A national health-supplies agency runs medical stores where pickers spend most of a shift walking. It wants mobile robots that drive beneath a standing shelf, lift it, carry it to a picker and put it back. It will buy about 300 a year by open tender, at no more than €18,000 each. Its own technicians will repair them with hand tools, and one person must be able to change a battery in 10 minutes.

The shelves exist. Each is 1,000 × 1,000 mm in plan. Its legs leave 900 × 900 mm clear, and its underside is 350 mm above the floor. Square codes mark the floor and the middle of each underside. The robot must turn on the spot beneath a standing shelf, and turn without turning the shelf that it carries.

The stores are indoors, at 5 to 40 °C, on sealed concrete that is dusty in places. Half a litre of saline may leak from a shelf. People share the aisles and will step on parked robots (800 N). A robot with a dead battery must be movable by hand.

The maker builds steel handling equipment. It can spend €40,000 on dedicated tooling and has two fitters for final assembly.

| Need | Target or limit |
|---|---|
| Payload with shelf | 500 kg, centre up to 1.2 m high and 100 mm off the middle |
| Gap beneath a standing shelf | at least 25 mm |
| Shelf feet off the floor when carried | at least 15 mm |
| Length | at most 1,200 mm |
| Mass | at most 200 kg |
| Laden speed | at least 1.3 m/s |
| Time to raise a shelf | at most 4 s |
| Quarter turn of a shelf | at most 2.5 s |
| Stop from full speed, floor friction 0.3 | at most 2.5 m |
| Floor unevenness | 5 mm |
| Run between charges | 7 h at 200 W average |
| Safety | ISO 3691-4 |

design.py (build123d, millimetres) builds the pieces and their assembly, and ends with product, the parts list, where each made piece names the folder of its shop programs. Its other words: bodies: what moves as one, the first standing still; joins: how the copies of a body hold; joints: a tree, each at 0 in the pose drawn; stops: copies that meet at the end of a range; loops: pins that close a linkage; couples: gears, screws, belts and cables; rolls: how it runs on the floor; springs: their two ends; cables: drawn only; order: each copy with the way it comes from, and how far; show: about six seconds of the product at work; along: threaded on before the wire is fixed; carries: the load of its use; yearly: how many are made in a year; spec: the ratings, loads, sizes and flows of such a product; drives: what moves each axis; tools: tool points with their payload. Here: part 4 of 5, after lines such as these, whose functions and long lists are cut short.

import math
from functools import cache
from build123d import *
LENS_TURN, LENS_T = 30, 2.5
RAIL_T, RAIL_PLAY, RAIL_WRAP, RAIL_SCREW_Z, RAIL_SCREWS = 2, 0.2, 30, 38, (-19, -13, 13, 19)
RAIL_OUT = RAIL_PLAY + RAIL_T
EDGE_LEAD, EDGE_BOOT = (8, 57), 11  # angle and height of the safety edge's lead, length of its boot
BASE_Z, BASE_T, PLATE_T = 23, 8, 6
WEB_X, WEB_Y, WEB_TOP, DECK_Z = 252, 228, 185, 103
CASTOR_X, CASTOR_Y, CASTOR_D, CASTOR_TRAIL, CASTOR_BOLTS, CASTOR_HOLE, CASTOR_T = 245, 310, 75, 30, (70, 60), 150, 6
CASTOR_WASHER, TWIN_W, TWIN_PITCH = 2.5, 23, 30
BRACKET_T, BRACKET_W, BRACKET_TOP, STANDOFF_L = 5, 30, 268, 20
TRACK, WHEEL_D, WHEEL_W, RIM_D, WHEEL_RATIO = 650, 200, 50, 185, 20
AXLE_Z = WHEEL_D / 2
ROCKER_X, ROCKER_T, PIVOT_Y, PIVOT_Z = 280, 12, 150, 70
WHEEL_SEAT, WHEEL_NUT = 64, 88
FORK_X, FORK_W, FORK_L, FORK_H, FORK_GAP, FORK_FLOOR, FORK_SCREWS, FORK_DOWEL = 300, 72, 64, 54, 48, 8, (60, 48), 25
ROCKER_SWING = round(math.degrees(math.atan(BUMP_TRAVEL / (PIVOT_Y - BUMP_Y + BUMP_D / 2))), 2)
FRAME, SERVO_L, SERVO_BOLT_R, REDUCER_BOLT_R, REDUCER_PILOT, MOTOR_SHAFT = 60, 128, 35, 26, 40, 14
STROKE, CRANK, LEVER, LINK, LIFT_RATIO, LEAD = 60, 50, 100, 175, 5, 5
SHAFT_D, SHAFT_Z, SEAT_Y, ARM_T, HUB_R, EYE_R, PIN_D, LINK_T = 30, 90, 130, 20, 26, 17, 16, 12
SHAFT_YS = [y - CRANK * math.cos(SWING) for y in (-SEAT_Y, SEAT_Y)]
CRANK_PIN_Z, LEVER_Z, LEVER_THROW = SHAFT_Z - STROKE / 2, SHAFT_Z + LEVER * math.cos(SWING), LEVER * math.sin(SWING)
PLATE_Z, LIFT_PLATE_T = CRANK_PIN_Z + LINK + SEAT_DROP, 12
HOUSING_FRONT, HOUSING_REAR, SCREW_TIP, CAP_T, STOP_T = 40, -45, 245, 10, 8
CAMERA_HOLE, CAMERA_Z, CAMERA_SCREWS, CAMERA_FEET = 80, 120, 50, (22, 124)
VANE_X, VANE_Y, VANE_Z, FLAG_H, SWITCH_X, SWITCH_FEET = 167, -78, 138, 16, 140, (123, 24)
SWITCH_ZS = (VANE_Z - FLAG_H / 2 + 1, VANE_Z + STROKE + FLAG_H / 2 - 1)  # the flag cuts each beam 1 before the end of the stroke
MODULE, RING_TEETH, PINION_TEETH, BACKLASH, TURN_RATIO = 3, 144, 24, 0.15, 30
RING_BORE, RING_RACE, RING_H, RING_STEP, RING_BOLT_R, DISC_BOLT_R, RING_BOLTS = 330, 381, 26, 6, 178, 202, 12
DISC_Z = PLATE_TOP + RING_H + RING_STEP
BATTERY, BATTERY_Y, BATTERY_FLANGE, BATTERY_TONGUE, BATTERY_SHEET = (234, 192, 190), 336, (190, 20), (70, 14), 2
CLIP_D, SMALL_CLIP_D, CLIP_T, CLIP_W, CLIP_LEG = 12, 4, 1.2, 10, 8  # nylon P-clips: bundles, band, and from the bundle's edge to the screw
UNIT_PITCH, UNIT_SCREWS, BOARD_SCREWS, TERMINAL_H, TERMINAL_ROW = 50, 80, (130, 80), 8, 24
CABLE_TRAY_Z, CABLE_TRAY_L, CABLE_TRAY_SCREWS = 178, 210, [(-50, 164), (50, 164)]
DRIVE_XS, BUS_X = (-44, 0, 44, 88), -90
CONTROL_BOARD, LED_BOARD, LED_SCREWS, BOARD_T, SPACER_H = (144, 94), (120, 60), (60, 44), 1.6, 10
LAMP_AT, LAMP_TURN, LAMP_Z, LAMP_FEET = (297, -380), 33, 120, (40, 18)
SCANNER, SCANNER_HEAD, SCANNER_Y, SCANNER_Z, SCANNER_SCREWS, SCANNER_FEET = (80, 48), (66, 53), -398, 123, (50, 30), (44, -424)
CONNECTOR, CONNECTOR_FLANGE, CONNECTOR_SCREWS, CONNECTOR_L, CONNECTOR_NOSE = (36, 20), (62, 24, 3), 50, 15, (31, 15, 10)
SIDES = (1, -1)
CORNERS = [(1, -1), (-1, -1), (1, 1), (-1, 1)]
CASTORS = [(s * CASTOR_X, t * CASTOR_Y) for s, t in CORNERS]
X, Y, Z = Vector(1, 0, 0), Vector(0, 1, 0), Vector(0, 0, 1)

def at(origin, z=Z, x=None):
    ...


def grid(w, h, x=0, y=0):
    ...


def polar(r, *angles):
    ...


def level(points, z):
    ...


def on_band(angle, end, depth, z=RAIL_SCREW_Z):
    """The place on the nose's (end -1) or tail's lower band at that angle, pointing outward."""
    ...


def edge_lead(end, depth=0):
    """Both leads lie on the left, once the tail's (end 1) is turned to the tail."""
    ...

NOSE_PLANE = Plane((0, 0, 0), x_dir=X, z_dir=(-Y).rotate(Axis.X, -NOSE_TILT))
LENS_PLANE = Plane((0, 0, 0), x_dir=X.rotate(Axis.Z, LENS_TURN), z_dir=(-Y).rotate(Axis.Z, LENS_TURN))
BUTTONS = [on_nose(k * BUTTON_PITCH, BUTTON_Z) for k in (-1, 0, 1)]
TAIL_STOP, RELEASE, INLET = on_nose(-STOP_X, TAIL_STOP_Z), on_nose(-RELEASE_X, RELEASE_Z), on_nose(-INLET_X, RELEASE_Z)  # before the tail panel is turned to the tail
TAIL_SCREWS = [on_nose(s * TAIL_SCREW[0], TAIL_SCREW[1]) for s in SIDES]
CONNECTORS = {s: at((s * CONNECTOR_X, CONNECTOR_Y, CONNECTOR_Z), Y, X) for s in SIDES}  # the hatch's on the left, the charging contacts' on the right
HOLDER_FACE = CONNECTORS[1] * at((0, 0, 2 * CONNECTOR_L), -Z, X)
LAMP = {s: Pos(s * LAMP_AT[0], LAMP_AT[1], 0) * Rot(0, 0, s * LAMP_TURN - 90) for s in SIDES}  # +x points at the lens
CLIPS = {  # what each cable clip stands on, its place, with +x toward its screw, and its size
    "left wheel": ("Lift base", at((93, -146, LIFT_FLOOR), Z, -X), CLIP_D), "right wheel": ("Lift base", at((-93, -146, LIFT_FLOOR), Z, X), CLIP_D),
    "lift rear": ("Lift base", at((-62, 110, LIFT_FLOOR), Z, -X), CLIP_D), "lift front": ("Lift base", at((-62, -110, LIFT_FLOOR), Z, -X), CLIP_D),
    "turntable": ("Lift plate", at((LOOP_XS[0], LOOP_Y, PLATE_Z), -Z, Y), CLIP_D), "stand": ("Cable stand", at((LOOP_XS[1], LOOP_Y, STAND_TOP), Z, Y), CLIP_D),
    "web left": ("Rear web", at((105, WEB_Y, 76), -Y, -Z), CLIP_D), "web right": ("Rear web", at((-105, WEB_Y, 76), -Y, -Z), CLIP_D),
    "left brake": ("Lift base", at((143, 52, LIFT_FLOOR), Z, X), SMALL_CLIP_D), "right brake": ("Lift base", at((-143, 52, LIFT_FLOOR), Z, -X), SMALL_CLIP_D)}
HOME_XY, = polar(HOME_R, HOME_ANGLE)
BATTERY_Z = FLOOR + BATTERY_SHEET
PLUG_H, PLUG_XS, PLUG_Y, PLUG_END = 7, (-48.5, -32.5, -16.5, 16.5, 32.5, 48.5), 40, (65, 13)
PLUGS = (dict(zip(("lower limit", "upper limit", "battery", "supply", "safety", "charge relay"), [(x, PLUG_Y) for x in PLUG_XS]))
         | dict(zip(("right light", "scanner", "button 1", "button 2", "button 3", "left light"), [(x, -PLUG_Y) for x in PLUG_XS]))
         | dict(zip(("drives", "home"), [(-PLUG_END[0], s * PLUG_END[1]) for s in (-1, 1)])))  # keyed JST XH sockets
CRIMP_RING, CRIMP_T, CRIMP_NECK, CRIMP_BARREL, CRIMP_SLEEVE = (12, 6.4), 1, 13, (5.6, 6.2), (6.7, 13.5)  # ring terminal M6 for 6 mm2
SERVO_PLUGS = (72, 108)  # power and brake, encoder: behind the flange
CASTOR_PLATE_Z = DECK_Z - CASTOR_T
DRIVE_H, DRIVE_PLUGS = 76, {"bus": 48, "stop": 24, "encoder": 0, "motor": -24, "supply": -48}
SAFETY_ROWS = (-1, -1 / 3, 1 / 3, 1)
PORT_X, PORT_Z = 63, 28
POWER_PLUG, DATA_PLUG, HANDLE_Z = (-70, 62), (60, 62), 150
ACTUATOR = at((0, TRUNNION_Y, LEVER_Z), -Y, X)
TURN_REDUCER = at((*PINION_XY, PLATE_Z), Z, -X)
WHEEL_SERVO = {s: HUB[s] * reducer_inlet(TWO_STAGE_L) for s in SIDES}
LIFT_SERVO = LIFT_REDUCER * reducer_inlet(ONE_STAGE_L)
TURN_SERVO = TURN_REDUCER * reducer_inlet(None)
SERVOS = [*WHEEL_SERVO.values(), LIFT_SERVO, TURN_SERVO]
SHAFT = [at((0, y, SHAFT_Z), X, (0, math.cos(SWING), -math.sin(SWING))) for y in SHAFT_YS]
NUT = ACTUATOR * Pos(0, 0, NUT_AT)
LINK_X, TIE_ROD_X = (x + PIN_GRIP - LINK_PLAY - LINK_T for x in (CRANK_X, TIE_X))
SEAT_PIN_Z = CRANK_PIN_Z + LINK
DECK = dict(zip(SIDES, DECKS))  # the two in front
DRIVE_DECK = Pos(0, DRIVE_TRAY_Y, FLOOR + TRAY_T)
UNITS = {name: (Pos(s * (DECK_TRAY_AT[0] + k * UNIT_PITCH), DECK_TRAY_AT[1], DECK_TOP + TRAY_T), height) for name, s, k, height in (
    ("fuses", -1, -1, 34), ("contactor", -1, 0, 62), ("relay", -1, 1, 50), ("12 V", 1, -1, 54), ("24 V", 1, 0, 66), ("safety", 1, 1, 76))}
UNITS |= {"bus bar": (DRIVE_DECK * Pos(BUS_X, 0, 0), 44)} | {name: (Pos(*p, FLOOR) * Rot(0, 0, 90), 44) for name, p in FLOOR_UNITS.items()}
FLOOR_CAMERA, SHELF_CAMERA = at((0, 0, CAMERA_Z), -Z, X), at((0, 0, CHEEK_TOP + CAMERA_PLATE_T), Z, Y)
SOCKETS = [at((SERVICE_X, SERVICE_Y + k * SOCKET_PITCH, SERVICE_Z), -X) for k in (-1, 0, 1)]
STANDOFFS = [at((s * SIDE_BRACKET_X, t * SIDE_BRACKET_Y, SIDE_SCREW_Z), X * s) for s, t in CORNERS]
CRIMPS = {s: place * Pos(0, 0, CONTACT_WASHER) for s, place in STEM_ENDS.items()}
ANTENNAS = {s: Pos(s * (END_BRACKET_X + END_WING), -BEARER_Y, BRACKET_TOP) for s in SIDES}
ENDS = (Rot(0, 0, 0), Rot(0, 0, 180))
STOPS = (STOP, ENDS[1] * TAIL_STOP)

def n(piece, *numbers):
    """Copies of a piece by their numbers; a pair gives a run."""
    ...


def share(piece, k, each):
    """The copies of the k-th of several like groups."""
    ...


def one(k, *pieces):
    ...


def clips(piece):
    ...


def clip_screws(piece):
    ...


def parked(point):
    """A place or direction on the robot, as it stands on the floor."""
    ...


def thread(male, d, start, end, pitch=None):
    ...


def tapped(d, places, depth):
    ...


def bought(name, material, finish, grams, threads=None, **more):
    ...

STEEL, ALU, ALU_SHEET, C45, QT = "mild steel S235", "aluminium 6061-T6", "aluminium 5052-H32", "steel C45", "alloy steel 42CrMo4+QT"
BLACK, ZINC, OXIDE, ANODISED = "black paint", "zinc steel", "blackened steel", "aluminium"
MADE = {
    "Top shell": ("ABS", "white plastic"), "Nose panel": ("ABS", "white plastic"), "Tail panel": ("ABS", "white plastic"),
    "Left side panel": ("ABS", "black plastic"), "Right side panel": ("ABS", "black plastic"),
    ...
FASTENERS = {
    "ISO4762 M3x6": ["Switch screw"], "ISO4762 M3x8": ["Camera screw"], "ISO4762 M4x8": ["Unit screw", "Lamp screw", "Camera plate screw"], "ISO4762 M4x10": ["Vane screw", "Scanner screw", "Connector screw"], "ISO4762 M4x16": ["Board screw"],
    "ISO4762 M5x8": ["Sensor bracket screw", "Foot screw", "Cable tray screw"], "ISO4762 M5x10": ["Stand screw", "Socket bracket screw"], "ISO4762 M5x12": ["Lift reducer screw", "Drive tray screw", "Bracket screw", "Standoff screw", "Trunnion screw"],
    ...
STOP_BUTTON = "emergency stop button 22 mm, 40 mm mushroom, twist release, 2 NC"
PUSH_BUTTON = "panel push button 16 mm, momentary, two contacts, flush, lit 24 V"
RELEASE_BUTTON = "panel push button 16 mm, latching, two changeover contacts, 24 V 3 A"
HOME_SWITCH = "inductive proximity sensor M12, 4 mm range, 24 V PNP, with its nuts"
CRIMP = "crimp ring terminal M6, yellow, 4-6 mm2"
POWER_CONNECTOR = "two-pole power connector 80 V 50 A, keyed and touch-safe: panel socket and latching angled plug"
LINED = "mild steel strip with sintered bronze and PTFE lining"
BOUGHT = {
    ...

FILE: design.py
    "Coupling": bought("jaw coupling 32 x 40, clamp hubs for 12 and 14, 12 N m", "aluminium", "aluminium", 70),
    **{f"{piece} {ring} ring": bought(name, "bearing steel", "bright steel", grams * part) for ring, part in (("inner", 0.35), ("outer", 0.65)) for piece, name, grams in (
        ("Hub bearing", "ball bearing 6206-2RS, 30 x 62 x 16", 200), ("Screw bearing", "angular contact ball bearing 7202, 15 x 35 x 11", 45), ("Shaft bearing", "spherical plain bearing GE30, 30 x 47 x 22", 160))},
    "Rocker bush": bought("flanged composite bush 20 x 23 x 16.5, flange 30", LINED, "tin-plated steel", 16),
    **{piece: bought("flanged composite bush 16 x 18 x 12, flange 24", LINED, "tin-plated steel", 6.3) for piece in ("Link bush", "Trunnion bush")},
    "Guide bush": bought("wrapped composite bush 20 x 23 x 25", LINED, "tin-plated steel", 19),
    "Hub circlip": bought("bore circlip DIN 472 62 x 2, groove 65 x 2.15", "spring steel", OXIDE, 12, flexible=True),
    "Pivot circlip": bought("shaft circlip DIN 471 20 x 1.2, groove 19 x 1.3", "spring steel", OXIDE, 1.3, flexible=True),
    "Shaft circlip": bought("shaft circlip DIN 471 30 x 1.5, groove 28.6 x 1.6", "spring steel", OXIDE, 3.2, flexible=True),
    "Link circlip": bought("shaft circlip DIN 471 16 x 1, groove 15.2 x 1.1", "spring steel", OXIDE, 0.8, flexible=True),
    **{piece: bought(f"parallel key DIN6885 A 8 x 7 x {length}, steel 42CrMo4+QT", QT, "bright steel", 0.41 * length) for piece, length in (("Wheel key", 20), ("Crank key", 20), ("Lever key", 32))},
    "Wheel lock nut": bought("slotted shaft nut KM4, M20 x 1, with thread lock", "steel", OXIDE, 20, [thread(False, 20, (0, 0, 0), (0, 0, 6), 1)]),
    "Screw lock nut": bought("slotted shaft nut KM2, M15 x 1, with thread lock", "steel", OXIDE, 10, [thread(False, 15, (0, 0, 0), (0, 0, 5), 1)]),
    "Pinion washer": bought("large or penny washer M6, 25 x 1.5, zinc steel", "steel", ZINC, 5.4),
    **{piece: bought(f"slotted spring pin ISO 8752 8 x {length}, heavy duty", "spring steel", OXIDE, 0.22 * length)
       for piece, length in (("Dowel", 14), ("Fork dowel", 14), ("Block dowel", 14), ("Disc dowel", 14), ("Ring dowel", 20))},
    "Castor washer": bought("bonded pair of wedge-lock washers M8, 8.7 x 13.5 x 2.5", "steel", ZINC, 1.5),
    "Contact washer": bought("large brass washer M6, 18 x 1.6", "brass", "brass", 3),
    "Ring terminal": bought(CRIMP, "copper, tinned", "tin", 1.87), "Terminal sleeve": bought(CRIMP, "pvc", "yellow plastic", 0.19),
    "Contact socket": bought(POWER_CONNECTOR, "PA6", "red plastic", 35), "Contact plug": bought(POWER_CONNECTOR, "PA6", "red plastic", 30),
    "Hatch socket": bought("blind-mate drawer connector socket, 12 poles, 24 V 5 A, its insert floating 2 mm each way", "PBT", "black plastic", 28),
    "Hatch plug": bought("blind-mate drawer connector plug, 12 poles, 24 V 5 A", "PBT", "black plastic", 20),
    "Large clip": bought("nylon P-clip 12 mm, 10 wide, M4, black", "PA6", "black plastic", 0.95, flexible=True),
    "Small clip": bought("nylon P-clip 4 mm, 10 wide, M4, black", "PA6", "black plastic", 0.55, flexible=True),
    "Standoff": bought("hexagon standoff M5 x 20, female-female, 8 across flats, brass", "brass", "brass", 6.79, tapped(5, [at((0, 0, 0), -Z), (0, 0, STANDOFF_L)], STANDOFF_L / 2)),
    "Board spacer": bought("plain spacer M4, 8 x 10, aluminium", "aluminium", "aluminium", 1),
    "Battery": bought("slide-in lithium iron phosphate battery pack 51.2 V 30 Ah, with handle, management, protection and thermistors", "steel", "#27456e paint", 13000),
    "Servo drive": bought("servo drive 24 to 80 V, 12 A, 35 A peak, CANopen, with two-channel STO, quick-stop input, encoder output and brake output", "aluminium", "dark grey paint", 300),
    "Computer": bought("fanless navigation computer 12 V 15 W, with Wi-Fi radio", "aluminium", "grey paint", 600),
    "Fuse block": bought("two-pole fuse block 80 V with fuses of 80, 40, 10 and 10 A", "PBT", "black plastic", 140),
    "Main contactor": bought("DC contactor 100 A, 24 V coil with suppressor and mirror contact", "PBT", "black plastic", 300),
    "Charge relay": bought("DC relay 50 A, 24 V coil", "PBT", "black plastic", 140),
    "24 V converter": bought("DC-DC converter 36-72 V to 24 V, 120 W, with enable input", "aluminium", "aluminium", 250),
    "12 V converter": bought("DC-DC converter 36-72 V to 12 V, 60 W", "aluminium", "aluminium", 180),
    "Safety controller": bought("programmable safety controller 24 V, PL d, with two-axis speed monitor and delayed outputs", "PA6", "yellow plastic", 280),
    "Precharge unit": bought("precharge relay 80 V, 24 V coil, with 22 ohm 50 W resistor and bus-ready contact", "aluminium", "aluminium", 160),
    "Brake relay": bought("brake relay module 24 V 2 A, force-guided contacts, with diodes between its supplies and a suppressor on each output", "PA6", "grey plastic", 110),
    "Shunt regulator": bought("shunt regulator 62 V with 3.3 ohm braking resistor, 100 W, 1.2 kW for 2 s, with thermal cut-out", "aluminium", "aluminium", 260),
    "Distribution block": bought("two-pole distribution block 100 A with five slow 20 A fuses", "PA6", "grey plastic", 160),
    "Code camera": bought("code reading camera with ring light, 12 V 3 W", "aluminium", "black paint", 90),
    "Polariser": bought("crossed polarising filter cap for a code reader, self-adhesive", "acrylic", "clear", 3),
    "Obstacle scanner": bought("safety laser scanner 24 V 4 W, type 3, PL d, protective field 3 m, two OSSD outputs", "aluminium", "black plastic", 650, tapped(4, [at(p, -Z) for p in level(grid(*SCANNER_SCREWS), 0)], 9)),
    "Limit switch": bought("slotted optical switch 24 V", "PBT", "black plastic", 6),
    "Home switch": bought(HOME_SWITCH, "brass", "nickel", 28, [thread(True, 12, (0, 0, -26), (0, 0, 0), 1)]), "Home switch nut": bought(HOME_SWITCH, "brass", "nickel", 4, [thread(False, 12, (0, 0, 0), (0, 0, 4), 1)]),
    "Antenna": bought("Wi-Fi puck antenna with M5 stud", "ABS", "black plastic", 15, [thread(True, 5, (0, 0, 0), (0, 0, -6))]),
    "Safety edge": bought("pressure-sensitive safety edge 27 x 15, self-adhesive, with end caps", "rubber EPDM", "black rubber", 220),
    "Tail safety edge": bought("pressure-sensitive safety edge 25 x 40, hollow, trips in 3 with 17 of overtravel, self-adhesive, with end caps", "rubber EPDM", "black rubber", 400),
    "Push button": bought(PUSH_BUTTON, "stainless steel 304", "stainless steel", 16, [thread(True, 16, (0, 0, 0), (0, 0, -15), 1)]),
    "Push button nut": bought(PUSH_BUTTON, "brass", "nickel", 2.4, [thread(False, 16, (0, 0, 0), (0, 0, 3), 1)]),
    "Brake release button": bought(RELEASE_BUTTON, "stainless steel 304", "stainless steel", 16, [thread(True, 16, (0, 0, 0), (0, 0, -15), 1)]),
    "Brake release nut": bought(RELEASE_BUTTON, "brass", "nickel", 2.4, [thread(False, 16, (0, 0, 0), (0, 0, 3), 1)]),
    "Emergency stop body": bought(STOP_BUTTON, "zinc", "chrome", 30, [thread(True, 22, (0, 0, 0), (0, 0, -13), 1.5)]), "Emergency stop head": bought(STOP_BUTTON, "PA6", "#d8232a plastic", 14),
    "Emergency stop base": bought(STOP_BUTTON, "PA6", "black plastic", 1.3),
    "Emergency stop nut": bought(STOP_BUTTON, "PA6", "grey plastic", 4, [thread(False, 22, (0, 0, 0), (0, 0, 6), 1.5)]), "Emergency stop contacts": bought(STOP_BUTTON, "PA6", "grey plastic", 28),
    "Main switch": bought("round snap-in rocker switch 20 mm, on-off, 6 A", "PA6", "black plastic", 6),
    **{piece + part: bought(name, "zinc", "nickel", grams, [form]) for piece, name in (
        ("Charge socket", "round panel socket 16 mm, 2 pins, 10 A"), ("Service socket", "round panel socket 16 mm, 8 pins, Ethernet"), ("Rescue socket", "round panel socket 16 mm, 3 pins, 24 V 5 A"))
       for part, grams, form in (("", 12, thread(True, 16, (0, 0, 0), (0, 0, -12), 1)), (" nut", 2, thread(False, 16, (0, 0, 0), (0, 0, 3), 1)))},
}
PIECES = {name: {"folder": name.lower().replace(" ", "_"), "material": material, "finish": finish} for name, (material, finish) in MADE.items()}
ON_PLASTIC = {"Shell screw", "Side screw", "Bumper screw", "Lug screw", "Tail screw", "Gutter screw", "Connector screw", "Contact block screw"}  # tightened to 0.8 N m; liquid thread lock would craze the plastic
PIECES |= {piece: {"bought": f"{name} with {'nylon patch' if piece in ON_PLASTIC else 'thread lock'}", "finish": OXIDE} for name, pieces in FASTENERS.items() for piece in pieces}
PIECES |= BOUGHT | {"Lamp standoff": {"bought": "STANDOFF M4x12", "finish": ZINC}, "Lug insert": {"bought": "INSERT M5x8", "finish": "brass"}, "Holder insert": {"bought": "INSERT M4x8", "finish": "brass"}}
PIECES["Shell screw"]["finish"] = "stainless steel"
PIECES["Axle"]["threads"] = [thread(True, 20, (0, 0, WHEEL_NUT + 1.5), (0, 0, WHEEL_NUT + 9), 1)]

HANDS = {1: "left", 2: "right"}
QUARTERS = dict(enumerate(("front left", "front right", "rear left", "rear right"), 1))
BODIES = {"chassis": ["Base plate-1"]}
JOINTS, COUPLES, JOINS = [], [], []


def joint(name, on, copies, point, way, span=None, kind="hinge"):
    BODIES[name] = copies
    JOINTS.append({"name": name, "type": kind, "on": on, "moves": name, "at": parked(point), "axis": parked(way), **({"range": span} if span else {})})


def join(kind, firsts, seconds):
    """Joins each of the first copies to its partner, or all to a single one."""
    JOINS.extend([a, b, kind] for a, b in zip(firsts, seconds * len(firsts) if len(seconds) == 1 else seconds))


def geared(rotor, drive, ratio, reducer, k=1):
    COUPLES.append({"follows": rotor, "drive": drive, "ratio": ratio, "between": one(k, f"{reducer} input", f"{reducer} output"), "unit": True})


for (k, hand), s in zip(HANDS.items(), SIDES):
    joint(f"{hand} rocker", "chassis", one(k, "Rocker", "Rocker boss", "Bump lug", "Hub housing", "Wheel reducer", "Servo motor") + share("Rocker bush", k, 2) + share("Hub screw", k, 6)
          + share("Hub bearing outer ring", k, 2) + share("Hub circlip", k, 2) + share("Wheel reducer screw", k, 4) + share("Servo screw", k, 4), (s * FORK_X, PIVOT_Y, PIVOT_Z), X, [-ROCKER_SWING, ROCKER_SWING])
    joint(f"{hand} wheel", f"{hand} rocker", one(k, "Axle", "Wheel key", "Wheel", "Tyre", "Wheel lock nut", "Wheel reducer output") + share("Hub bearing inner ring", k, 2), (s * TRACK / 2, 0, AXLE_Z), X)
    joint(f"{hand} rotor", f"{hand} rocker", one(k, "Servo rotor", "Wheel reducer input"), WHEEL_SERVO[s], X)
    geared(f"{hand} rotor", f"{hand} wheel", WHEEL_RATIO, "Wheel reducer", k)
    join("weld", one(k, "Rocker boss", "Bump lug"), one(k, "Rocker"))
    join("press", share("Rocker bush", k, 2), one(k, "Rocker boss"))
    join("press", share("Hub bearing inner ring", k, 2), one(k, "Axle"))
    join("press", share("Fork dowel", k, 2) * 2, ["Base plate-1"] * 2 + one(k, "Fork") * 2)
    join("glue", n("Bump ring", k, k + 2), one(k, "Bump sleeve", "Rebound spacer"))
for (k, quarter), (x, y) in zip(QUARTERS.items(), CASTORS):
    joint(f"{quarter} swivel", "chassis", one(k, "Castor fork"), (x, y, CASTOR_PLATE_Z), Z)
    for j, s in zip(HANDS, SIDES):
        joint(f"{quarter} castor {j}", f"{quarter} swivel", one(2 * k - 2 + j, "Castor wheel"), (x + s * TWIN_PITCH / 2, y + CASTOR_TRAIL, CASTOR_D / 2), X)
joint("lift", "chassis", one(1, "Lift plate", "Window", "Vane", "Turn reducer", "Slewing ring inner", "Home switch", "Home switch nut") + clips("Lift plate") + clip_screws("Lift plate") + ["Servo motor-4"] + n("Seat", (1, 4)) + n("Seat screw", (1, 8))
      + n("Guide post", (1, 4)) + n("Post screw", (1, 4)) + n("Vane screw", 1, 2) + n("Turn reducer screw", (1, 4)) + n("Servo screw", (13, 16)) + n("Ring screw", (1, 12)) + n("Ring dowel", 1, 2)
      + n("Link pin", (5, 8)) + n("Link circlip", (5, 8)), (0, 0, PLATE_Z), Z, [0, STROKE], "slide")
joint("turntable", "lift", one(1, "Slewing ring gear", "Disc", "Skirt", "Pad", "Home flag screw") + n("Disc screw", (1, 12)) + n("Disc dowel", 1, 2), (0, 0, DISC_Z - RING_H / 2), Z)
joint("pinion", "lift", one(1, "Pinion", "Pinion washer", "Pinion screw", "Turn reducer output"), TURN_REDUCER, Z)
joint("turn rotor", "lift", ["Servo rotor-4", "Turn reducer input-1"], TURN_SERVO, X)
for k, end, levers in ((1, "front", (1, 3)), (2, "rear", 4)):
    joint(f"{end} shaft", "chassis", [f"{end.title()} shaft-1"] + [copy for piece in ("Lever", "Lever key", "Lever set screw") for copy in n(piece, levers)] + one(8 + k, "Link pin", "Link circlip")
          + [copy for piece in ("Crank", "Crank key", "Crank set screw", "Shaft bearing inner ring", "Shaft circlip", "Link pin", "Link circlip") for copy in share(piece, k, 2)]
          + (n("Trunnion pin", 1, 2) + n("Trunnion screw", 1, 2) if k == 1 else []), SHAFT[k - 1], X)
for (k, quarter), (s, t) in zip(QUARTERS.items(), CORNERS):
    joint(f"{quarter} link", f"{quarter.split()[0]} shaft", one(k, "Link") + n("Link bush", k, k + 4), (s * (LINK_X + LINK_T / 2), t * SEAT_Y, CRANK_PIN_Z), X)
    join("press", n("Link bush", k, k + 4), one(k, "Link"))
    join("press", n("Guide bush", k, k + 4), one(k, "Guide sleeve"))
joint("tie rod", "front shaft", ["Tie rod-1"] + n("Link bush", 9, 10), (TIE_ROD_X + LINK_T / 2, SHAFT_YS[0] + LEVER_THROW, LEVER_Z), X)
joint("actuator", "chassis", one(1, "Screw housing", "Bearing cap", "Motor plate", "Centring ring", "Lift reducer", "Stop ring") + ["Servo motor-3"] + n("Screw bearing outer ring", 1, 2) + n("Trunnion bush", 3, 4)
      + n("Servo screw", (9, 12)) + [copy for piece in ("Cap screw", "Motor plate screw", "Lift reducer screw") for copy in n(piece, (1, 4))], ACTUATOR, X)
joint("nut", "actuator", one(1, "Ball nut", "Nut block") + n("Nut screw", (1, 4)) + n("Trunnion bush", 1, 2), NUT, -Y, [-4, 2 * LEVER_THROW + 4], "slide")
joint("screw", "actuator", one(1, "Ball screw", "Bearing spacer", "Screw lock nut", "Coupling", "Lift reducer output", "Stop disc", "Stop screw") + ["Stop ring-2"] + n("Screw bearing inner ring", 1, 2), ACTUATOR * Pos(0, 0, HOUSING_FRONT - 11), -Y)
joint("lift rotor", "actuator", ["Servo rotor-3", "Lift reducer input-1"], LIFT_SERVO, -Y)
COUPLES += [{"follows": "screw", "drive": "nut", "ratio": -360 / LEAD, "between": ["Ball screw-1", "Ball nut-1"], "unit": True},
            {"follows": "pinion", "drive": "turntable", "ratio": -RING_TEETH / PINION_TEETH, "between": ["Pinion-1", "Slewing ring gear-1"]}]
geared("lift rotor", "screw", LIFT_RATIO, "Lift reducer")
geared("turn rotor", "pinion", TURN_RATIO, "Turn reducer")
LOOPS = [{"between": [f"{quarter} link", "lift"], "at": parked((s * (LINK_X + LINK_T / 2), t * SEAT_Y, SEAT_PIN_Z)), "axis": parked(X)} for quarter, (s, t) in zip(QUARTERS.values(), CORNERS)]
LOOPS += [{"between": ["tie rod", "rear shaft"], "at": parked((TIE_ROD_X + LINK_T / 2, SHAFT_YS[1] + LEVER_THROW, LEVER_Z)), "axis": parked(X)},
          {"between": ["nut", "front shaft"], "at": parked(NUT), "axis": parked(X)}]

# MIG fillet welds; webs and cheeks are located by their tabs, the rest by the fixture
join("weld", n("Long web", 1, 2) + one(1, "Cross web", "Rear web", "Rim", "Battery tray") + n("Castor bracket", (1, 4)) + n("Rebound spacer", 1, 2) + n("Tail rim", 1, 2), ["Base plate-1"])
join("weld", n("Long web", 1, 2) + n("Castor bracket", 1, 2), ["Cross web-1"])
join("weld", n("Long web", 1, 2) + n("Castor bracket", 3, 4), ["Rear web-1"])
join("weld", n("Pillar", (1, 4)) * 2, n("Castor bracket", (1, 4)) + n("Pillar cap", (1, 4)))
join("weld", ["Skirt-1"], ["Disc-1"])  # in stitches, from inside
join("weld", n("Cheek", 1, 2), ["Lift base-1"])
join("press", n("Dowel", 1, 2) * 2, ["Base plate-1"] * 2 + ["Lift base-1"] * 2)
join("press", n("Block dowel", (1, 4)) * 2, ["Lift base-1"] * 4 + n("Bearing block", (1, 4)))
join("press", n("Ring dowel", 1, 2) * 2, ["Lift plate-1"] * 2 + ["Slewing ring inner-1"] * 2)
join("press", n("Disc dowel", 1, 2) * 2, ["Slewing ring gear-1"] * 2 + ["Disc-1"] * 2)
join("press", n("Lug insert", 1, 2), one(2, "Left lug", "Right lug"))
join("press", n("Holder insert", 1, 2), ["Plug holder-1"])
join("press", n("Link bush", 9, 10), ["Tie rod-1"])
join("press", n("Trunnion bush", (1, 4)), n("Nut block", 1, 1) + n("Screw housing", 1, 1))
join("press", n("Lamp standoff", (1, 8)), n("Lamp bracket", 1) * 4 + n("Lamp bracket", 2) * 4)
join("clamp", n("Servo rotor", (1, 4)), n("Wheel reducer input", 1, 2) + one(1, "Lift reducer input", "Turn reducer input"))
join("clamp", one(1, "Ball screw", "Lift reducer output"), ["Coupling-1"])
join("snap", ["Main switch-1"], ["Service plate-1"])
join("glue", n("Stop ring", 1, 2), one(1, "Bearing cap", "Stop disc"))
join("glue", one(1, "Pad", "Window", "Polariser"), one(1, "Disc", "Lift plate") + ["Code camera-2"])
join("glue", one(1, "Safety edge", "Tail safety edge"), n("Bumper rail", 1, 2))
join("glue", ["Bumper rail-2", "Plug holder-1"], ["Tail panel-1"])
join("glue", n("Downpipe", (1, 3)), ["Gutter-1"])
join("glue", ["Sensor bezel-1", "Left lug-1", "Right lug-1"], ["Nose panel-1"])
join("glue", ["Left lens-1"] + n("Side lug", 1, 3), ["Left side panel-1"])
join("glue", ["Right lens-1"] + n("Side lug", 2, 4), ["Right side panel-1"])


def put(copies, way=Z, travel=60, **more):
    return {"put": [copies] if isinstance(copies, str) else copies, "from": parked(way), "travel": travel, **more}


def first(*copies):
    return {"put": list(copies)}


def group(name, *steps):
    return {"group": name, "steps": list(steps)}


def outward(place):
    return Plane(place).z_dir


def drive_module(k, s):
    out, hand = X * s, HANDS[k]
    return [
        group(f"{hand} axle", first(f"Axle-{k}"), put(one(2 * k - 1, "Hub bearing inner ring", "Hub bearing outer ring"), -out, 30), put(one(2 * k, "Hub bearing inner ring", "Hub bearing outer ring"), out, 70)),
        group(f"{hand} module", first(f"Rocker-{k}"), put(f"Rocker boss-{k}", out), put(f"Bump lug-{k}"), put(f"Rocker bush-{2 * k - 1}", X, 30), put(f"Rocker bush-{2 * k}", -X, 30),
              put(f"Hub housing-{k}", out), put(share("Hub screw", k, 6), out), put(one(k, "Wheel reducer", "Wheel reducer output", "Wheel reducer input"), -out), put(share("Wheel reducer screw", k, 4), out, 80),
              put(one(k, "Servo motor", "Servo rotor"), -out), put(share("Servo screw", k, 4), -out, 150), put(f"Hub circlip-{2 * k - 1}", out), put(f"@{hand} axle", out, 70), put(f"Hub circlip-{2 * k}", out),
              put(f"Wheel key-{k}", Y, 20), put(one(k, "Wheel", "Tyre"), out, 90), put(f"Wheel lock nut-{k}", out, 20),
              put(f"Fork-{k}", -Z, 70), put(f"Pivot pin-{k}", out, 90), put(f"Pivot circlip-{2 * k - 1}", X, 10), put(f"Pivot circlip-{2 * k}", -X, 10)),
        put(f"@{hand} module", out, 350), put(share("Fork dowel", k, 2), Z, 80), put(share("Fork screw", k, 4), Z, 80), put(f"Bump ring-{k + 2}", out, 100), put(f"Rocker spring-{k}"),
        group(f"{hand} stop", first(f"Bump sleeve-{k}"), put(f"Bump ring-{k}", -Z)), put(f"@{hand} stop", Z, 110), put(f"Bump bolt-{k}", Z, 140)]


def castor(k):
    return [put(one(k, "Castor plate", "Castor fork") + share("Castor wheel", k, 2), -Z, 110), put(share("Castor washer", k, 4), -Z, 100), put(share("Castor screw", k, 4), -Z, 100)]


def stop_button(k):
    out = outward(STOPS[k - 1])
    return [put(one(k, "Emergency stop body", "Emergency stop head", "Emergency stop base"), out, 30), put(f"Emergency stop nut-{k}", -out, 30), put(f"Emergency stop contacts-{k}", -out, 30)]


KEY_WAY, LEVER_WAY = Plane(SHAFT[0]).x_dir, Plane(SHAFT[0]).y_dir


def keyed(piece, k, way):
    return [put(f"{piece} key-{k}", KEY_WAY, 20), put(f"{piece}-{k}", way, 250), put(f"{piece} set screw-{k}", -KEY_WAY if piece == "Crank" else -LEVER_WAY, 20)]


def shaft_ends(k):
    return [step for j, s in zip((2 * k - 1, 2 * k), SIDES) for step in (put(f"Shaft circlip-{j}", X * s, 100), put(f"@block {j}", X * s, 100), *keyed("Crank", j, X * s))]


def pinned(j, way, travel=45):
    return [put(f"Link pin-{j}", way, travel), put(f"Link circlip-{j}", -way, 6)]


def standoff(k):
    return [put(f"Standoff-{k}", outward(STANDOFFS[k - 1]), 20), put(f"Standoff screw-{k}", -outward(STANDOFFS[k - 1]), 20)]


def trunnions(k):
    return [put(f"{piece}-{j}", X * s, 40) for j, s in zip((k, k + 1), SIDES) for piece in ("Trunnion pin", "Trunnion screw")]


def clipped(piece, way=Z):
    return [put(clips(piece), way, 20), put(clip_screws(piece), way, 20)]


ORDER = [
    first("Base plate-1"), put(one(1, "Cross web", "Rear web")), put(n("Long web", 1, 2), Z, 100), put(n("Castor bracket", (1, 4)) + n("Rebound spacer", 1, 2), Z, 110), put("Rim-1", -Y), put(n("Tail rim", 1, 2), Y), put("Battery tray-1"),
    put(n("Pillar", (1, 4))), put(n("Pillar cap", (1, 4))), *[step for k in QUARTERS for step in castor(k)],
    # electrics, while the middle is open
    put("Drive tray-1", Z, 200), put(n("Drive tray screw", (1, 4)), Z, 200), put("Cable stand-1", Z, 100), put(n("Stand screw", 1, 2), -Y), *clipped("Cable stand"), *clipped("Rear web", -Y),
    *[group(f"lamp {k}", first(f"Lamp bracket-{k}"), put(share("Lamp standoff", k, 4), -Plane(LAMP[s]).x_dir, 20),
            *[put(copies, Plane(LAMP[s]).x_dir, 30) for copies in ([f"LED board-{k}"], share("Lamp screw", k, 4))]) for k, s in zip(HANDS, SIDES)],
    *[put(f"@{name}", Z, 200) for name in ("lamp 1", "lamp 2")], put("Scanner bracket-1", Z, 200), put(n("Foot screw", (1, 6)), Z, 200), put("Obstacle scanner-1", -Y), put(n("Scanner screw", (1, 4)), Y),
    put(n("Deck tray", 1, 2), Z, 120), put(n("Deck tray", 3, 4), Z, 120), put(n("Deck tray screw", (1, 16)), Z, 120), put(n("Board spacer", (1, 6)), Z, 120), put("Control board-1", Z, 120), put(n("Board screw", (1, 6)), Z, 120),
    put(n("Servo drive", (1, 4)) + ["Distribution block-1"], Z, 200),
    put(one(1, "Computer", "Fuse block", "Main contactor", "Charge relay", "24 V converter", "12 V converter", "Safety controller", "Precharge unit", "Brake relay", "Shunt regulator"), Z, 120), put(n("Unit screw", (1, 32)), Z, 120),
    *[step for k, s in zip(HANDS, SIDES) for step in (put(f"Cable tray-{k}", X * s, 120), put(share("Cable tray screw", k, 2), X * s, 120))],
    # the lift, on the bench
    group("ball screw", first("Ball screw-1", "Ball nut-1"), put("Nut block-1", -Y, 200), put("Trunnion bush-1", X, 20), put("Trunnion bush-2", -X, 20), put(n("Nut screw", (1, 4)), Y, 30),
          put("Stop ring-2", -Y, 20), put("Stop disc-1", -Y, 20), put("Stop screw-1", -Y, 20)),
    group("lift gear", first("Motor plate-1"), put(one(1, "Lift reducer", "Lift reducer output", "Lift reducer input"), Y), put(n("Lift reducer screw", (1, 4)), -Y), put("Coupling-1", -Y)),
    group("actuator", first("Screw housing-1"), put("Trunnion bush-3", X, 20), put("Trunnion bush-4", -X, 20), *[put(one(k, "Screw bearing inner ring", "Screw bearing outer ring"), -Y, 30) for k in (1, 2)],
          put("Bearing cap-1", -Y), put(n("Cap screw", (1, 4)), -Y), put("Stop ring-1", -Y), put("@ball screw", -Y, 90), put("Bearing spacer-1", Y, 70), put("Screw lock nut-1", Y, 70), put("Centring ring-1", Y, 20), put("@lift gear", Y),
          put(n("Motor plate screw", (1, 4)), Y), put(one(3, "Servo motor", "Servo rotor"), Y), put(share("Servo screw", 3, 4), Y, 150)),
    *[group(f"block {k}", first(f"Bearing block-{k}"), put(one(k, "Shaft bearing inner ring", "Shaft bearing outer ring"), X * -s, 30)) for k, (s, _) in zip(QUARTERS, CORNERS)],
    group("front shaft", first("Front shaft-1"), *keyed("Lever", 2, X), *keyed("Lever", 3, -X), put("@actuator", Z, 80), *trunnions(1), *keyed("Lever", 1, X), *shaft_ends(1)),
    group("rear shaft", first("Rear shaft-1"), *keyed("Lever", 4, X), *shaft_ends(2)),
    group("floor camera", first("Camera bracket-1"), put("Code camera-1", -Z, 100), put(n("Camera screw", 1, 2), -Z)),
    group("switches", first("Switch bracket-1"), put(n("Limit switch", 1, 2), X), put(n("Switch screw", (1, 4)), X)),
    *[group(f"sleeve {k}", first(f"Guide sleeve-{k}"), put(f"Guide bush-{k}", Z, 90), put(f"Guide bush-{k + 4}")) for k in QUARTERS],
    *[group(f"link {k}", first(f"Link-{k}"), put(n("Link bush", k, k + 4), X * -s, 20)) for k, (s, _) in zip(QUARTERS, CORNERS)],
    group("tie rod", first("Tie rod-1"), put(n("Link bush", 9, 10), -X, 20)),
    group("lift", first("Lift base-1"), put(n("Cheek", 1, 2)), *clipped("Lift base"), put("@floor camera", Z, 160), put("@switches"), put(n("Sensor bracket screw", (1, 6)), Z, 30),
          *[put(f"@sleeve {k}") for k in QUARTERS], put(n("Sleeve screw", (1, 16)), Z, 30), put("@rear shaft", Z, 200), put("@front shaft", Z, 200), put(n("Block dowel", (1, 4)), -Z, 30), put(n("Block screw", (1, 8)), -Z, 30),
          *trunnions(3), put("Camera plate-1"), put(n("Camera plate screw", (1, 4))), put("Code camera-2"), put(n("Camera screw", 3, 4)), put("Polariser-1"), put("@tie rod"), *pinned(9, X), *pinned(10, X),
          *[step for k, (s, _) in zip(QUARTERS, CORNERS) for step in (put(f"@link {k}", X * s, 60), *pinned(k, X * s))]),
    put("@lift", Z, 200), put(n("Dowel", 1, 2), Z, 30), put(n("Lift bolt", (1, 8)), Z, 30),
    *drive_module(1, 1), *drive_module(2, -1),
    # lift plate and turntable
    group("lift plate", first("Lift plate-1"), put(n("Guide post", (1, 4)), -Z), put(n("Post screw", (1, 4))), put(n("Seat", (1, 4)), -Z), put(n("Seat screw", (1, 8))), put("Vane-1", -Z), put(n("Vane screw", 1, 2), -Z, 20),
          put(one(1, "Turn reducer", "Turn reducer output", "Turn reducer input"), -Z), put(n("Turn reducer screw", (1, 4))), put(one(4, "Servo motor", "Servo rotor"), -X), put(share("Servo screw", 4, 4), -X, 150),
          put("Pinion-1"), put("Pinion washer-1"), put("Pinion screw-1"), put("Home switch-1"), put("Home switch nut-1", -Z), put("Window-1"), put(n("Ring dowel", 1, 2)), *clipped("Lift plate", -Z)),
    put("@lift plate", Z, 230), *[step for k, (s, _) in zip(QUARTERS, CORNERS) for step in pinned(k + 4, X * s)],
    put(one(1, "Slewing ring inner", "Slewing ring gear")), put(n("Ring screw", (1, 12))), put(n("Disc dowel", 1, 2)),
    # brackets and battery
    put("Service plate-1", Z, 200), put(n("Foot screw", 7, 8), Z, 250), put(one(1, "Main switch", "Charge socket", "Service socket"), -X, 30), put(one(1, "Charge socket nut", "Service socket nut"), X, 20),
    *[group(f"side bracket {k}", first(f"Side bracket-{k}"), *standoff(k)) for k in QUARTERS],
    *[put(f"@side bracket {k}", X * s, 120) for k, (s, _) in zip(QUARTERS, CORNERS)], put(n("End bracket", (1, 4)), Z, 280), put(n("Bracket screw", (1, 16)), Z, 280), put(n("Antenna", 1, 2)),
    group("gutter", first("Gutter-1"), put(n("Downpipe", (1, 3)), -Z, 20)), put("@gutter", Z, 280), put(n("Gutter screw", (1, 8))),
    put(n("Bearer pad", (1, 4))), put(n("Bearer", 1, 2)), put(n("Bearer screw", (1, 4))),
    put(n("Socket bracket", 1, 2), Z, 280), put(n("Socket bracket screw", (1, 4)), Z, 280), put("Hatch socket-1", Y), put(one(1, "Contact socket", "Contact plug"), Y), put(n("Connector screw", (1, 4)), Y),
    group("contacts", first("Contact block-1"), put(n("Contact plate", 1, 2), Y), put("Contact bracket-1", -Y), put(n("Contact block screw", 1, 2), -Y), put(n("Contact washer", 1, 2), -Y),
          *[put(one(k, "Ring terminal", "Terminal sleeve"), -Y) for k in HANDS], put(n("Contact screw", 1, 2), -Y)),
    put("Battery-1", Y, 280), put("@contacts", Y), put(n("Battery screw", 1, 2), Z, 30),
    # covers
    group("nose", first("Nose panel-1"), put("Sensor bezel-1", -NOSE_PLANE.z_dir), put(one(1, "Left lug", "Right lug"), Y),
          *[put(f"{piece}-{k}", outward(place) * way, 40) for k, place in enumerate(BUTTONS, 1) for piece, way in (("Button plate", 1), ("Push button", 1), ("Push button nut", -1))],
          *stop_button(1)),
    *[group(f"tail lug {k}", first(lug), put(f"Lug insert-{k}", outward(ENDS[1] * place), 20)) for k, lug, place in zip(HANDS, one(2, "Left lug", "Right lug"), TAIL_SCREWS)],
    group("tail", first("Tail panel-1"), put("Plug holder-1", -Y), put(n("Holder insert", 1, 2), -Y, 20), put("Hatch plug-1", -Y), put(n("Connector screw", 5, 6), -Y), *stop_button(2),
          *[put(f"{piece}-1", outward(ENDS[1] * place) * way, 40) for piece, place, way in (
              ("Brake release button", RELEASE, 1), ("Brake release nut", RELEASE, -1), ("Rescue socket", INLET, 1), ("Rescue socket nut", INLET, -1))],
          put("Bumper rail-2", Y, 150), put("Tail safety edge-1", outward(ENDS[1] * edge_lead(1)), 150)),
    group("left side", first("Left side panel-1"), put("Left lens-1", LENS_PLANE.z_dir, 40), put(n("Side lug", 1, 3), -X)),
    group("right side", first("Right side panel-1"), put("Right lens-1", -Y.rotate(Axis.Z, -LENS_TURN), 40), put(n("Side lug", 2, 4), X)),
    put("@left side", X, 300), put("@right side", -X, 300), put(n("Side screw", 1, 3), X, 20), put(n("Side screw", 2, 4), -X, 20), put("@nose", -Y, 150), put("@tail lug 1"), put("@tail lug 2"), put(n("Lug screw", (1, 8)), Z, 30),
    put("@tail", Y, 150), *[put(f"Tail screw-{k}", outward(ENDS[1] * place), 20) for k, place in zip(HANDS, TAIL_SCREWS)],
    put("Bumper rail-1", -Y, 150), *[put(copy, outward(on_band(a, end, 0)), 20) for k, end in ((1, -1), (2, 1)) for copy, a in zip(share("Bumper screw", k, 4), RAIL_SCREWS)],
    put("Safety edge-1", outward(edge_lead(-1)), 150),
    group("disc", first("Disc-1"), put("Skirt-1", -Z), put("Home flag screw-1", -Z, 20), put("Pad-1")), put("@disc", Z, 100), put(n("Disc screw", (1, 12))),
    put("Top shell-1", Z, 170), put(n("Shell screw", (1, 4)), Z, 20),
]


# ================================================================ cables
BEND, LANE = 4, 6.5  # radius of a cable's bends, in diameters; its room in a tray

def cable(d, finish, *route):
    """A terminal with the straight length that leaves it, corners, and the same at the far end.
    A body's name starts a new leg; between two legs the cable flexes."""
    legs = [] if isinstance(route[0], str) else [("chassis", [])]
    for k, item in enumerate(route):
        if isinstance(item, str):
            legs.append((item, []))
        elif isinstance(item, (int, float)):
            legs[-1][1].append(((route[k - 1] if isinstance(route[k - 1], Location) else route[k + 1]) * Pos(0, 0, item)).position)
        else:
            legs[-1][1].append(item.position if isinstance(item, Location) else Vector(item))
    through = []
    for body, corners in legs:
        ways = [(b - a).normalized() for a, b in zip(corners, corners[1:])]
        spots = [(corners[0], ways[0])]
        for corner, u, v in zip(corners[1:], ways, ways[1:]):
            back = BEND * d * math.tan(math.radians(u.get_angle(v)) / 2)
            spots += [(corner - u * back, u), (corner + v * back, v)]
        spots.append((corners[-1], ways[-1]))
        if (spots[-1][0] - spots[-2][0]).length < 3:
            del spots[-2]
        through += [[body, parked(p), parked(way)] for k, (p, way) in enumerate(spots) if k == 0 or (p - spots[k - 1][0]).length > (3 if way == spots[k - 1][1] else 0.1)]
    return {"d": d, "finish": finish, "through": through}


def terminal(unit, row, column=0):
    place, height = UNITS[unit]
    return place * Pos(12 * column, TERMINAL_ROW * row, height + TERMINAL_H)


def safety(row, column):
    return terminal("safety", SAFETY_ROWS[row], 0.75 * (column - 1.5))


def tray(side, lane):
    """Where a cable enters and leaves a cable tray, from the tail; five lanes lie side by side, and the next five on top."""
    return [(side * (WEB_X + PLATE_T + 4 + LANE * (lane % 5)), end * (CABLE_TRAY_L / 2 + 15), CABLE_TRAY_Z + LANE * (lane // 5 + 0.5)) for end in SIDES]


def drive(k, socket, half=0):
    """Drives 0 to 3 run the right wheel, the lift, the left wheel and the turntable."""
    return DRIVE_DECK * Pos(DRIVE_XS[k], DRIVE_PLUGS[socket] + 5 * half, DRIVE_H + TERMINAL_H)


def servo_plug(k, encoder):
    """The turntable's plugs are angled upward."""
    middle = SERVOS[k] * Pos(-FRAME / 2 - 8, 0, -SERVO_PLUGS[encoder])
    return Pos(middle.position + Z * 11) if k == 3 else middle * at((-8, 0, 0), -X)


def plug(name):
    return DECK[1] * Pos(*PLUGS[name], SPACER_H + BOARD_T + PLUG_H)


def port(side, y):
    return DECK[-1] * at((-side * PORT_X, -y, PORT_Z), X * -side)


def battery_pole(y):
    return at((POWER_PLUG[0] - 24, BATTERY_Y + POWER_PLUG[1] + y, BATTERY_Z + BATTERY[2] + 9), -X)


def battery_data(side):
    return at((DATA_PLUG[0] + 8 * side, BATTERY_Y + DATA_PLUG[1], BATTERY_Z + BATTERY[2] + 8), X * side)


def lead_of(place, depth, x=0):
    return place * at((x, 0, -depth), -Z)


def clip(name, way, across=0, up=0):
    """A cable's place in a clip, pointing through it that way."""
    middle = (CLIPS[name][1] * Pos(0, 0, CLIPS[name][2] / 2 + CLIP_T)).position
    return at(middle - way * CLIP_W / 2 + Z.cross(way) * across + Z * up, way)


def crossing(lane):
    """Where one of five cables enters and leaves the clips on the rear web, from the left. The thickest lies on top, in lane 0; the lower ones run further before they rise."""
    (y, z), = polar(3.9 if lane else 3.4, (90, 168, 236, 304, 12)[lane])
    return [clip(name, X * -s).position + Vector(s * (32 - 3 * z), y, z) for name, s in (("web left", 1), ("web right", -1))]


def brake_plug(k):
    """A wheel's brake leaves its motor's plug downward, in a lead of its own."""
    return at((SERVOS[k] * Pos(-FRAME / 2 - 8, 0, -SERVO_PLUGS[0])).position - Z * 11, -Z)


def socket_lead(side, x):
    return lead_of(CONNECTORS[side], CONNECTOR_L, x)


def hatch_lead(x, way=Z):
    return at((HOLDER_FACE * Pos(x, 0, 8)).position + way * CONNECTOR[1] / 2, way)


# The plugs on the units are drawn with them
CONTACT_LEADS = {s: place * at((CRIMP_NECK + CRIMP_SLEEVE[1], 0, CRIMP_BARREL[0] / 2), X) for s, place in CRIMPS.items()}
CONTACT_POLES = {s: CONNECTORS[-1] * at((CONNECTOR[0] / 2, -5 * s, CONNECTOR_L + 12), X) for s in SIDES}
LAMP_PLUGS = {s: LAMP[s] * at((SPACER_H - PLUG_H, 0, LAMP_Z), -X) for s in SIDES}
ANTENNA_LEADS = {s: lead_of(place, 6) for s, place in ANTENNAS.items()}
SWITCH_LEADS = [at((SWITCH_X + 5, VANE_Y, z - 4), -Z) for z in SWITCH_ZS]
EDGE_LEADS = {end: turn * lead_of(edge_lead(end, -RAIL_OUT), EDGE_BOOT) for end, turn in zip((-1, 1), ENDS)}
CAMERA_LEADS = [at((-20, -10, CAMERA_Z - 14), -X), SHELF_CAMERA * at((-20, 0, 14), -X)]
SCANNER_LEADS = [at((SCANNER[0] / 2, SCANNER_Y - 20, SCANNER_Z + s * 8), X) for s in SIDES]
HOME_LEAD = at((*HOME_XY, DISC_Z - 60), -Z)
RED, DARK, ORANGE, GREEN, GREY, YELLOW, VIOLET = (f"{colour} rubber" for colour in ("red", "black", "orange", "green", "grey", "yellow", "#7a3fa0"))

# Rails
# - 51.2 V from the battery, 80 A fuse, 10 mm2: through the main contactor to the distribution block, and over slow 20 A fuses, 2 x 1.5 mm2, to the four drives (10 A each, 30 A for 3 s)
#   and to the shunt regulator, which burns what braking sends back above 62 V, when the battery is full or the contactor open.
# - 51.2 V to the battery, 40 A fuse, 6 mm2: from the contact plates through the charge relay; the charge socket joins here over a 10 A fuse of its own, 2 x 1 mm2.
# - 51.2 V behind the other 10 A fuse: both converters, and the precharge unit, which fills the drives through 22 ohm (2.6 A, 0.3 s) before the contactor closes.
# - 24 V, 5 A, from its converter, which the contactor doesn't cut: safety controller, which feeds the brakes of lift and turntable (0.3 A each) and the coils of contactor and precharge unit;
#   brake relay, which feeds the wheels' brakes (0.3 A each); control board, which feeds lights, buttons, switches, scanner and charge relay.
# - 24 V, 1 A, from a rescue pack in the socket on the tail: over a diode, the brake relay alone.
# - 12 V, 5 A, from its converter: computer, which feeds both cameras.
# Each drive has one cable to its motor's windings and brake (3 x 1.5 + 2 x 0.25 mm2) and one to its encoder; the wheels' brakes have leads of their own from the brake relay.
# Every standing cable that crosses the skirt's circle does so under the gutter. None crosses the battery's way out, and none holds the hatch or the charging contacts: both unplug.
# Each loop that flexes lies between clips or screwed plugs, and is laid 10 longer than drawn for its joint's whole range
# The standing runs are tied to the trays and to each other; the ties are left out
# The safety controller reads both stop buttons, both safety edges, the scanner's two outputs and both wheels' speeds. A stop is of category 1:
#   the drives brake at 0.8 m/s2, then it cuts their torque, the brakes' supply and the contactor. From full speed that takes 1.5 m, and the brakes alone 1.6 m.
#   Laden, wherever the load stands, 0.8 m/s2 asks a friction of 0.36; on a dusty floor of 0.3 the stop takes 1.85 m, so the scanner's field is 2.2 m.
#   No scanner looks back, so it holds reversing to 0.05 m/s. The tail's edge gives 20: 3 to trip, 3.5 of reaction, and 1.6 of braking, or 2.5 on the dusty floor.
#   A stop that has latched is reset by the third button on the nose; one by the scanner also by the control board.
# The brake release opens the stop circuit, and its other contact makes the brake relay feed the wheels' brakes, so that the robot can be pushed. The lift's brake stays shut.
# The main switch wakes the battery's own disconnect. One CAN bus runs from the battery over the control board and the drives to the computer.
CABLES = [
    # motors and brakes, encoders
    cable(7, ORANGE, "left rocker", servo_plug(0, 0), 6, "chassis", clip("left wheel", -Y, 2.5), 47, (90, -240, 115), (63, -267, 152), 34, drive(2, "motor")),  # left wheel
    cable(5, GREEN, "left rocker", servo_plug(0, 1), 6, "chassis", clip("left wheel", -Y, -3.5), 54, (66, -261, 113), (72, -282, 153), 19, drive(2, "encoder", -1)),
    cable(7, ORANGE, "right rocker", servo_plug(1, 0), 6, "chassis", clip("right wheel", -Y, -2.5), 39, (-75, -253, 122), (-66, -280, 151), 31, drive(0, "motor")),  # right wheel
    cable(5, GREEN, "right rocker", servo_plug(1, 1), 6, "chassis", clip("right wheel", -Y, 3.5), 13, (-54, -246, 110), (-33, -278, 168), 31, drive(0, "encoder", -1)),
    cable(4, ORANGE, "left rocker", brake_plug(0), 14, "chassis", -32, clip("left brake", Y), 70, (150, 150, 112), 22, terminal("brakes", 1, -1)),  # wheel brakes
    cable(4, ORANGE, "right rocker", brake_plug(1), 4, "chassis", -37, clip("right brake", Y), 3, (-147, 172, 86), (-183, 209, 98), *crossing(4)[::-1], (159, 207, 101), 43, terminal("brakes", -1, 1)),
    cable(7, ORANGE, "actuator", servo_plug(2, 0), 28, (-74, 172, 141), "chassis", clip("lift rear", -Y, 2.5), 253, (-61, -152, 54), (-81, -208, 59), (-59, -268, 146), 44, drive(1, "motor")),  # lift
    cable(5, GREEN, "actuator", servo_plug(2, 1), 36, (-82, 208, 149), "chassis", clip("lift rear", -Y, -3.5), 281, (-19, -275, 140), 25, drive(1, "encoder")),
    cable(7, ORANGE, "lift", servo_plug(3, 0), 30, (-208, -233, 221), (-150, -265, 245), -30, clip("turntable", X, 0, -2.5), "chassis", clip("stand", X, 0, -2.5), 53, (165, -272, 229), (97, -314, 169), 26, drive(3, "motor")),  # turntable
    cable(5, GREEN, "lift", servo_plug(3, 1), 21, (-183, -211, 259), (-152, -272, 251), -23, clip("turntable", X, 0, 3.5), "chassis", clip("stand", X, 0, 3.5), 51, (187, -254, 233), (141, -297, 176), 22, drive(3, "encoder")),
    # 51.2 V
    cable(6, RED, battery_pole(8), 23, 14, terminal("fuses", 1, 1)),
    cable(6, DARK, battery_pole(-8), 32, (-136, 340, 215), 24, terminal("fuses", 0, 1)),
    cable(6, RED, terminal("fuses", 1), 52, 24, terminal("contactor", 1)),
    cable(6, RED, terminal("contactor", -1, -1), 27, (-220, 243, 212), *tray(-1, 1), (-257, -167, 137), (-181, -211, 107), (-93, -233, 117), 21, terminal("bus bar", 1, -1)),
    cable(6, DARK, terminal("fuses", -1, -1), 13, (-183, 258, 196), (-225, 185, 191), *tray(-1, 0), (-245, -160, 137), (-234, -185, 112), (-124, -260, 117), 31, terminal("bus bar", 1, 1)),
    cable(6, DARK, terminal("bus bar", -1, -1), 56, 24, drive(0, "supply")),
    cable(6, DARK, terminal("bus bar", -1, 1), 28, (-59, -350, 146), 24, drive(1, "supply")),
    cable(6, DARK, terminal("bus bar", 0, -1), 59, (-40, -347, 160), 27, drive(2, "supply")),
    cable(6, DARK, terminal("bus bar", 0, 1), 76, (0, -343, 170), 44, drive(3, "supply")),
    cable(5, DARK, terminal("bus bar", -1), 24, 28, terminal("shunt", 1)),  # braking
    cable(3, RED, terminal("fuses", 0), 10, (-154, 275, 175), 5, terminal("precharge", -1)),  # precharge
    cable(3, RED, terminal("precharge", 0), 60, (-185, 250, 205), 16, terminal("contactor", -1, 1)),
    cable(5, RED, terminal("relay", 0), 36, (-200, 302, 229), 45, terminal("fuses", 0, -1)),  # charging
    cable(5, RED, CONTACT_LEADS[1], 30, (-70, 444, 170), 24, CONTACT_POLES[1]),
    cable(5, RED, socket_lead(-1, -9), 24, (-185, 365, 195), 26, terminal("relay", 1)),
    cable(5, DARK, CONTACT_LEADS[-1], 20, 26, CONTACT_POLES[-1]),
    cable(5, DARK, socket_lead(-1, 9), 18, (-160, 366, 190), 28, terminal("fuses", 1, -1)),
    cable(5, DARK, lead_of(SOCKETS[1], 18), 20, (-322, -167, 158), *tray(-1, 2)[::-1], (-238, 219, 183), (-177, 260, 184), 15, terminal("fuses", -1)),
    cable(4, GREY, lead_of(SOCKETS[0], 21), 19, (-328, -164, 159), *tray(-1, 3)[::-1], (-292, 208, 225), (-193, 347, 240), (-167, 371, 240), 14, battery_pole(0)),  # main switch
    cable(5, DARK, terminal("fuses", -1, 1), 26, (-140, 235, 171), *crossing(0)[::-1], (166, 242, 218), (183, 286, 217), 16, terminal("24 V", 1, -1)),  # converters
    cable(5, DARK, terminal("24 V", 1), 35, 42, terminal("12 V", 1)),
    # 24 V and 12 V
    cable(4, GREY, terminal("24 V", 1, 1), 21, 20, safety(1, 0)),
    cable(4, GREY, terminal("24 V", -1, -1), 12, (194, 260, 209), 14, terminal("brakes", 0, 1)),
    cable(5, GREY, terminal("24 V", -1), 29, (254, 185, 200), *tray(1, 2), (259, -172, 180), 24, plug("supply")),
    cable(5, GREY, terminal("12 V", -1), 24, (212, 214, 190), *tray(1, 0), (220, -205, 144), (187, -250, 124), (-89, -241, 94), 17, port(1, 24)),
    # stop circuit
    cable(5, YELLOW, lead_of(STOPS[0], 47), 9, (273, -149, 192), *tray(1, 9)[::-1], (288, 206, 212), 23, safety(1, 3)),
    cable(5, YELLOW, lead_of(STOPS[1], 47), 26, (140, 385, 180), 22, hatch_lead(-12)),  # on the hatch
    cable(4, YELLOW, lead_of(ENDS[1] * RELEASE, 33), 18, (150, 412, 186), 20, hatch_lead(0)),
    cable(3, GREY, lead_of(ENDS[1] * INLET, 18), 14, 20, hatch_lead(12)),
    cable(4, YELLOW, EDGE_LEADS[1], 16, (97, 455, 97), 14, hatch_lead(0, -Z)),
    cable(5, YELLOW, socket_lead(1, 9), 22, (225, 366, 224), 24, safety(3, 0)),  # from its socket
    cable(4, GREY, socket_lead(1, -9), 3, (129, 327, 145), (131, 236, 135), 10, terminal("brakes", 0, -1)),
    cable(4, YELLOW, safety(2, 3), 12, (264, 292, 220), (229, 245, 179), 5, terminal("brakes", -1)),
    cable(3, YELLOW, lead_of(BUTTONS[2], 31, 2), 6, (124, -380, 189), (268, -175, 200), *tray(1, 12)[::-1], (298, 225, 226), 24, safety(2, 2)),  # reset
    cable(4, YELLOW, EDGE_LEADS[-1], 9, (155, -399, 109), (183, -367, 132), (287, -231, 188), *tray(1, 4)[::-1], (306, 239, 220), 15, safety(0, 3)),
    cable(4, YELLOW, SCANNER_LEADS[1], 10, (105, -403, 131), (182, -337, 175), *tray(1, 8)[::-1], (251, 207, 199), 40, safety(1, 2)),
    cable(5, YELLOW, safety(1, 1), 39, (264, 172, 205), *tray(1, 7), (234, -172, 186), (159, -236, 173), 23, drive(3, "stop", 1)),  # quick stop, torque off, and supply of the other two brakes
    cable(5, YELLOW, drive(3, "stop", -1), 20, 20, drive(2, "stop", -1)),
    cable(5, YELLOW, drive(2, "stop", 1), 20, 20, drive(1, "stop", 1)),
    cable(5, YELLOW, drive(1, "stop", -1), 20, 20, drive(0, "stop", -1)),
    cable(4, GREEN, safety(0, 0), 22, (247, 206, 197), *tray(1, 5), (175, -221, 185), (105, -270, 174), 40, drive(2, "encoder", 1)),  # wheel speeds
    cable(4, GREEN, safety(0, 1), 21, (250, 201, 214), *tray(1, 6), (211, -205, 218), (125, -258, 221), (26, -298, 193), 11, drive(0, "encoder", 1)),
    cable(4, YELLOW, safety(2, 0), 33, (177, 297, 221), (144, 214, 174), *crossing(1), (-144, 225, 199), 17, terminal("contactor", 0)),
    cable(4, YELLOW, safety(3, 1), 27, (188, 278, 206), (164, 220, 136), *crossing(2), (-167, 199, 117), 17, terminal("precharge", 1)),
    cable(4, YELLOW, safety(0, 2), 21, (262, 192, 196), *tray(1, 3), (256, -226, 169), 10, plug("safety")),  # state and reset
    # CAN bus
    cable(4, VIOLET, battery_data(1), 41, (147, 319, 211), (167, 278, 201), (229, 205, 198), *tray(1, 1), (217, -235, 171), 9, plug("battery")),
    cable(4, VIOLET, plug("drives"), 18, (116, -297, 149), 17, drive(3, "bus", -1)),
    cable(4, VIOLET, drive(3, "bus", 1), 16, 16, drive(2, "bus", 1)),
    cable(4, VIOLET, drive(2, "bus", -1), 16, 16, drive(1, "bus", -1)),
    cable(4, VIOLET, drive(1, "bus", 1), 16, 16, drive(0, "bus", 1)),
    cable(4, VIOLET, drive(0, "bus", -1), 15, 3, port(1, 8)),
    # sensors, buttons and lights
    cable(4, GREY, terminal("relay", -1), 37, (-193, 216, 126), *crossing(3)[::-1], (198, 227, 231), *tray(1, 10), (233, -166, 194), 43, plug("charge relay")),
    cable(3, GREY, SWITCH_LEADS[0], 19, (151, -196, 140), 15, plug("lower limit")),
    cable(3, GREY, SWITCH_LEADS[1], 26, (150, -110, 170), (166, -220, 154), 11, plug("upper limit")),
    cable(3.5, GREY, "lift", HOME_LEAD, 14, (-160, -170, 221), (-174, -215, 234), (-145, -259, 249), -15, clip("turntable", X, 3.85, 1.3), "chassis", clip("stand", X, 3.85, 1.3), 47, (165, -264, 217), 9, plug("home")),
    cable(4, GREY, SCANNER_LEADS[0], 28, (130, -375, 147), 18, plug("scanner")),
    cable(3, GREY, lead_of(BUTTONS[2], 31, -2), 12, (131, -381, 216), 34, plug("button 3")),
    cable(3, GREY, lead_of(BUTTONS[1], 31), 8, (90, -385, 210), 22, plug("button 2")),
    cable(3, GREY, lead_of(BUTTONS[0], 31), 10, (1, -382, 200), (143, -344, 165), 26, plug("button 1")),
    cable(3, GREY, LAMP_PLUGS[1], 5, (265, -355, 150), 7, plug("left light")),
    cable(3, GREY, LAMP_PLUGS[-1], 14, (-280, -365, 123), (-100, -372, 183), (100, -369, 185), 20, plug("right light")),
    # computer
    cable(4, DARK, CAMERA_LEADS[0], 17, (-63, -49, 109), (-75, -208, 137), (-79, -249, 144), (-104, -299, 146), 7, port(1, -8)),
    cable(4, DARK, CAMERA_LEADS[1], 3, (-39, -161, 222), (-58, -223, 208), (-111, -317, 152), 5, port(1, -24)),
    cable(4, DARK, lead_of(SOCKETS[2], 18), 14, (-337, -260, 120), 35, port(-1, 4)),
    cable(3, DARK, ANTENNA_LEADS[-1], 5, (-270, -318, 177), 22, port(-1, -10)),
    cable(3, DARK, ANTENNA_LEADS[1], 32, (101, -352, 200), (-273, -349, 182), 16, port(-1, -24)),
]
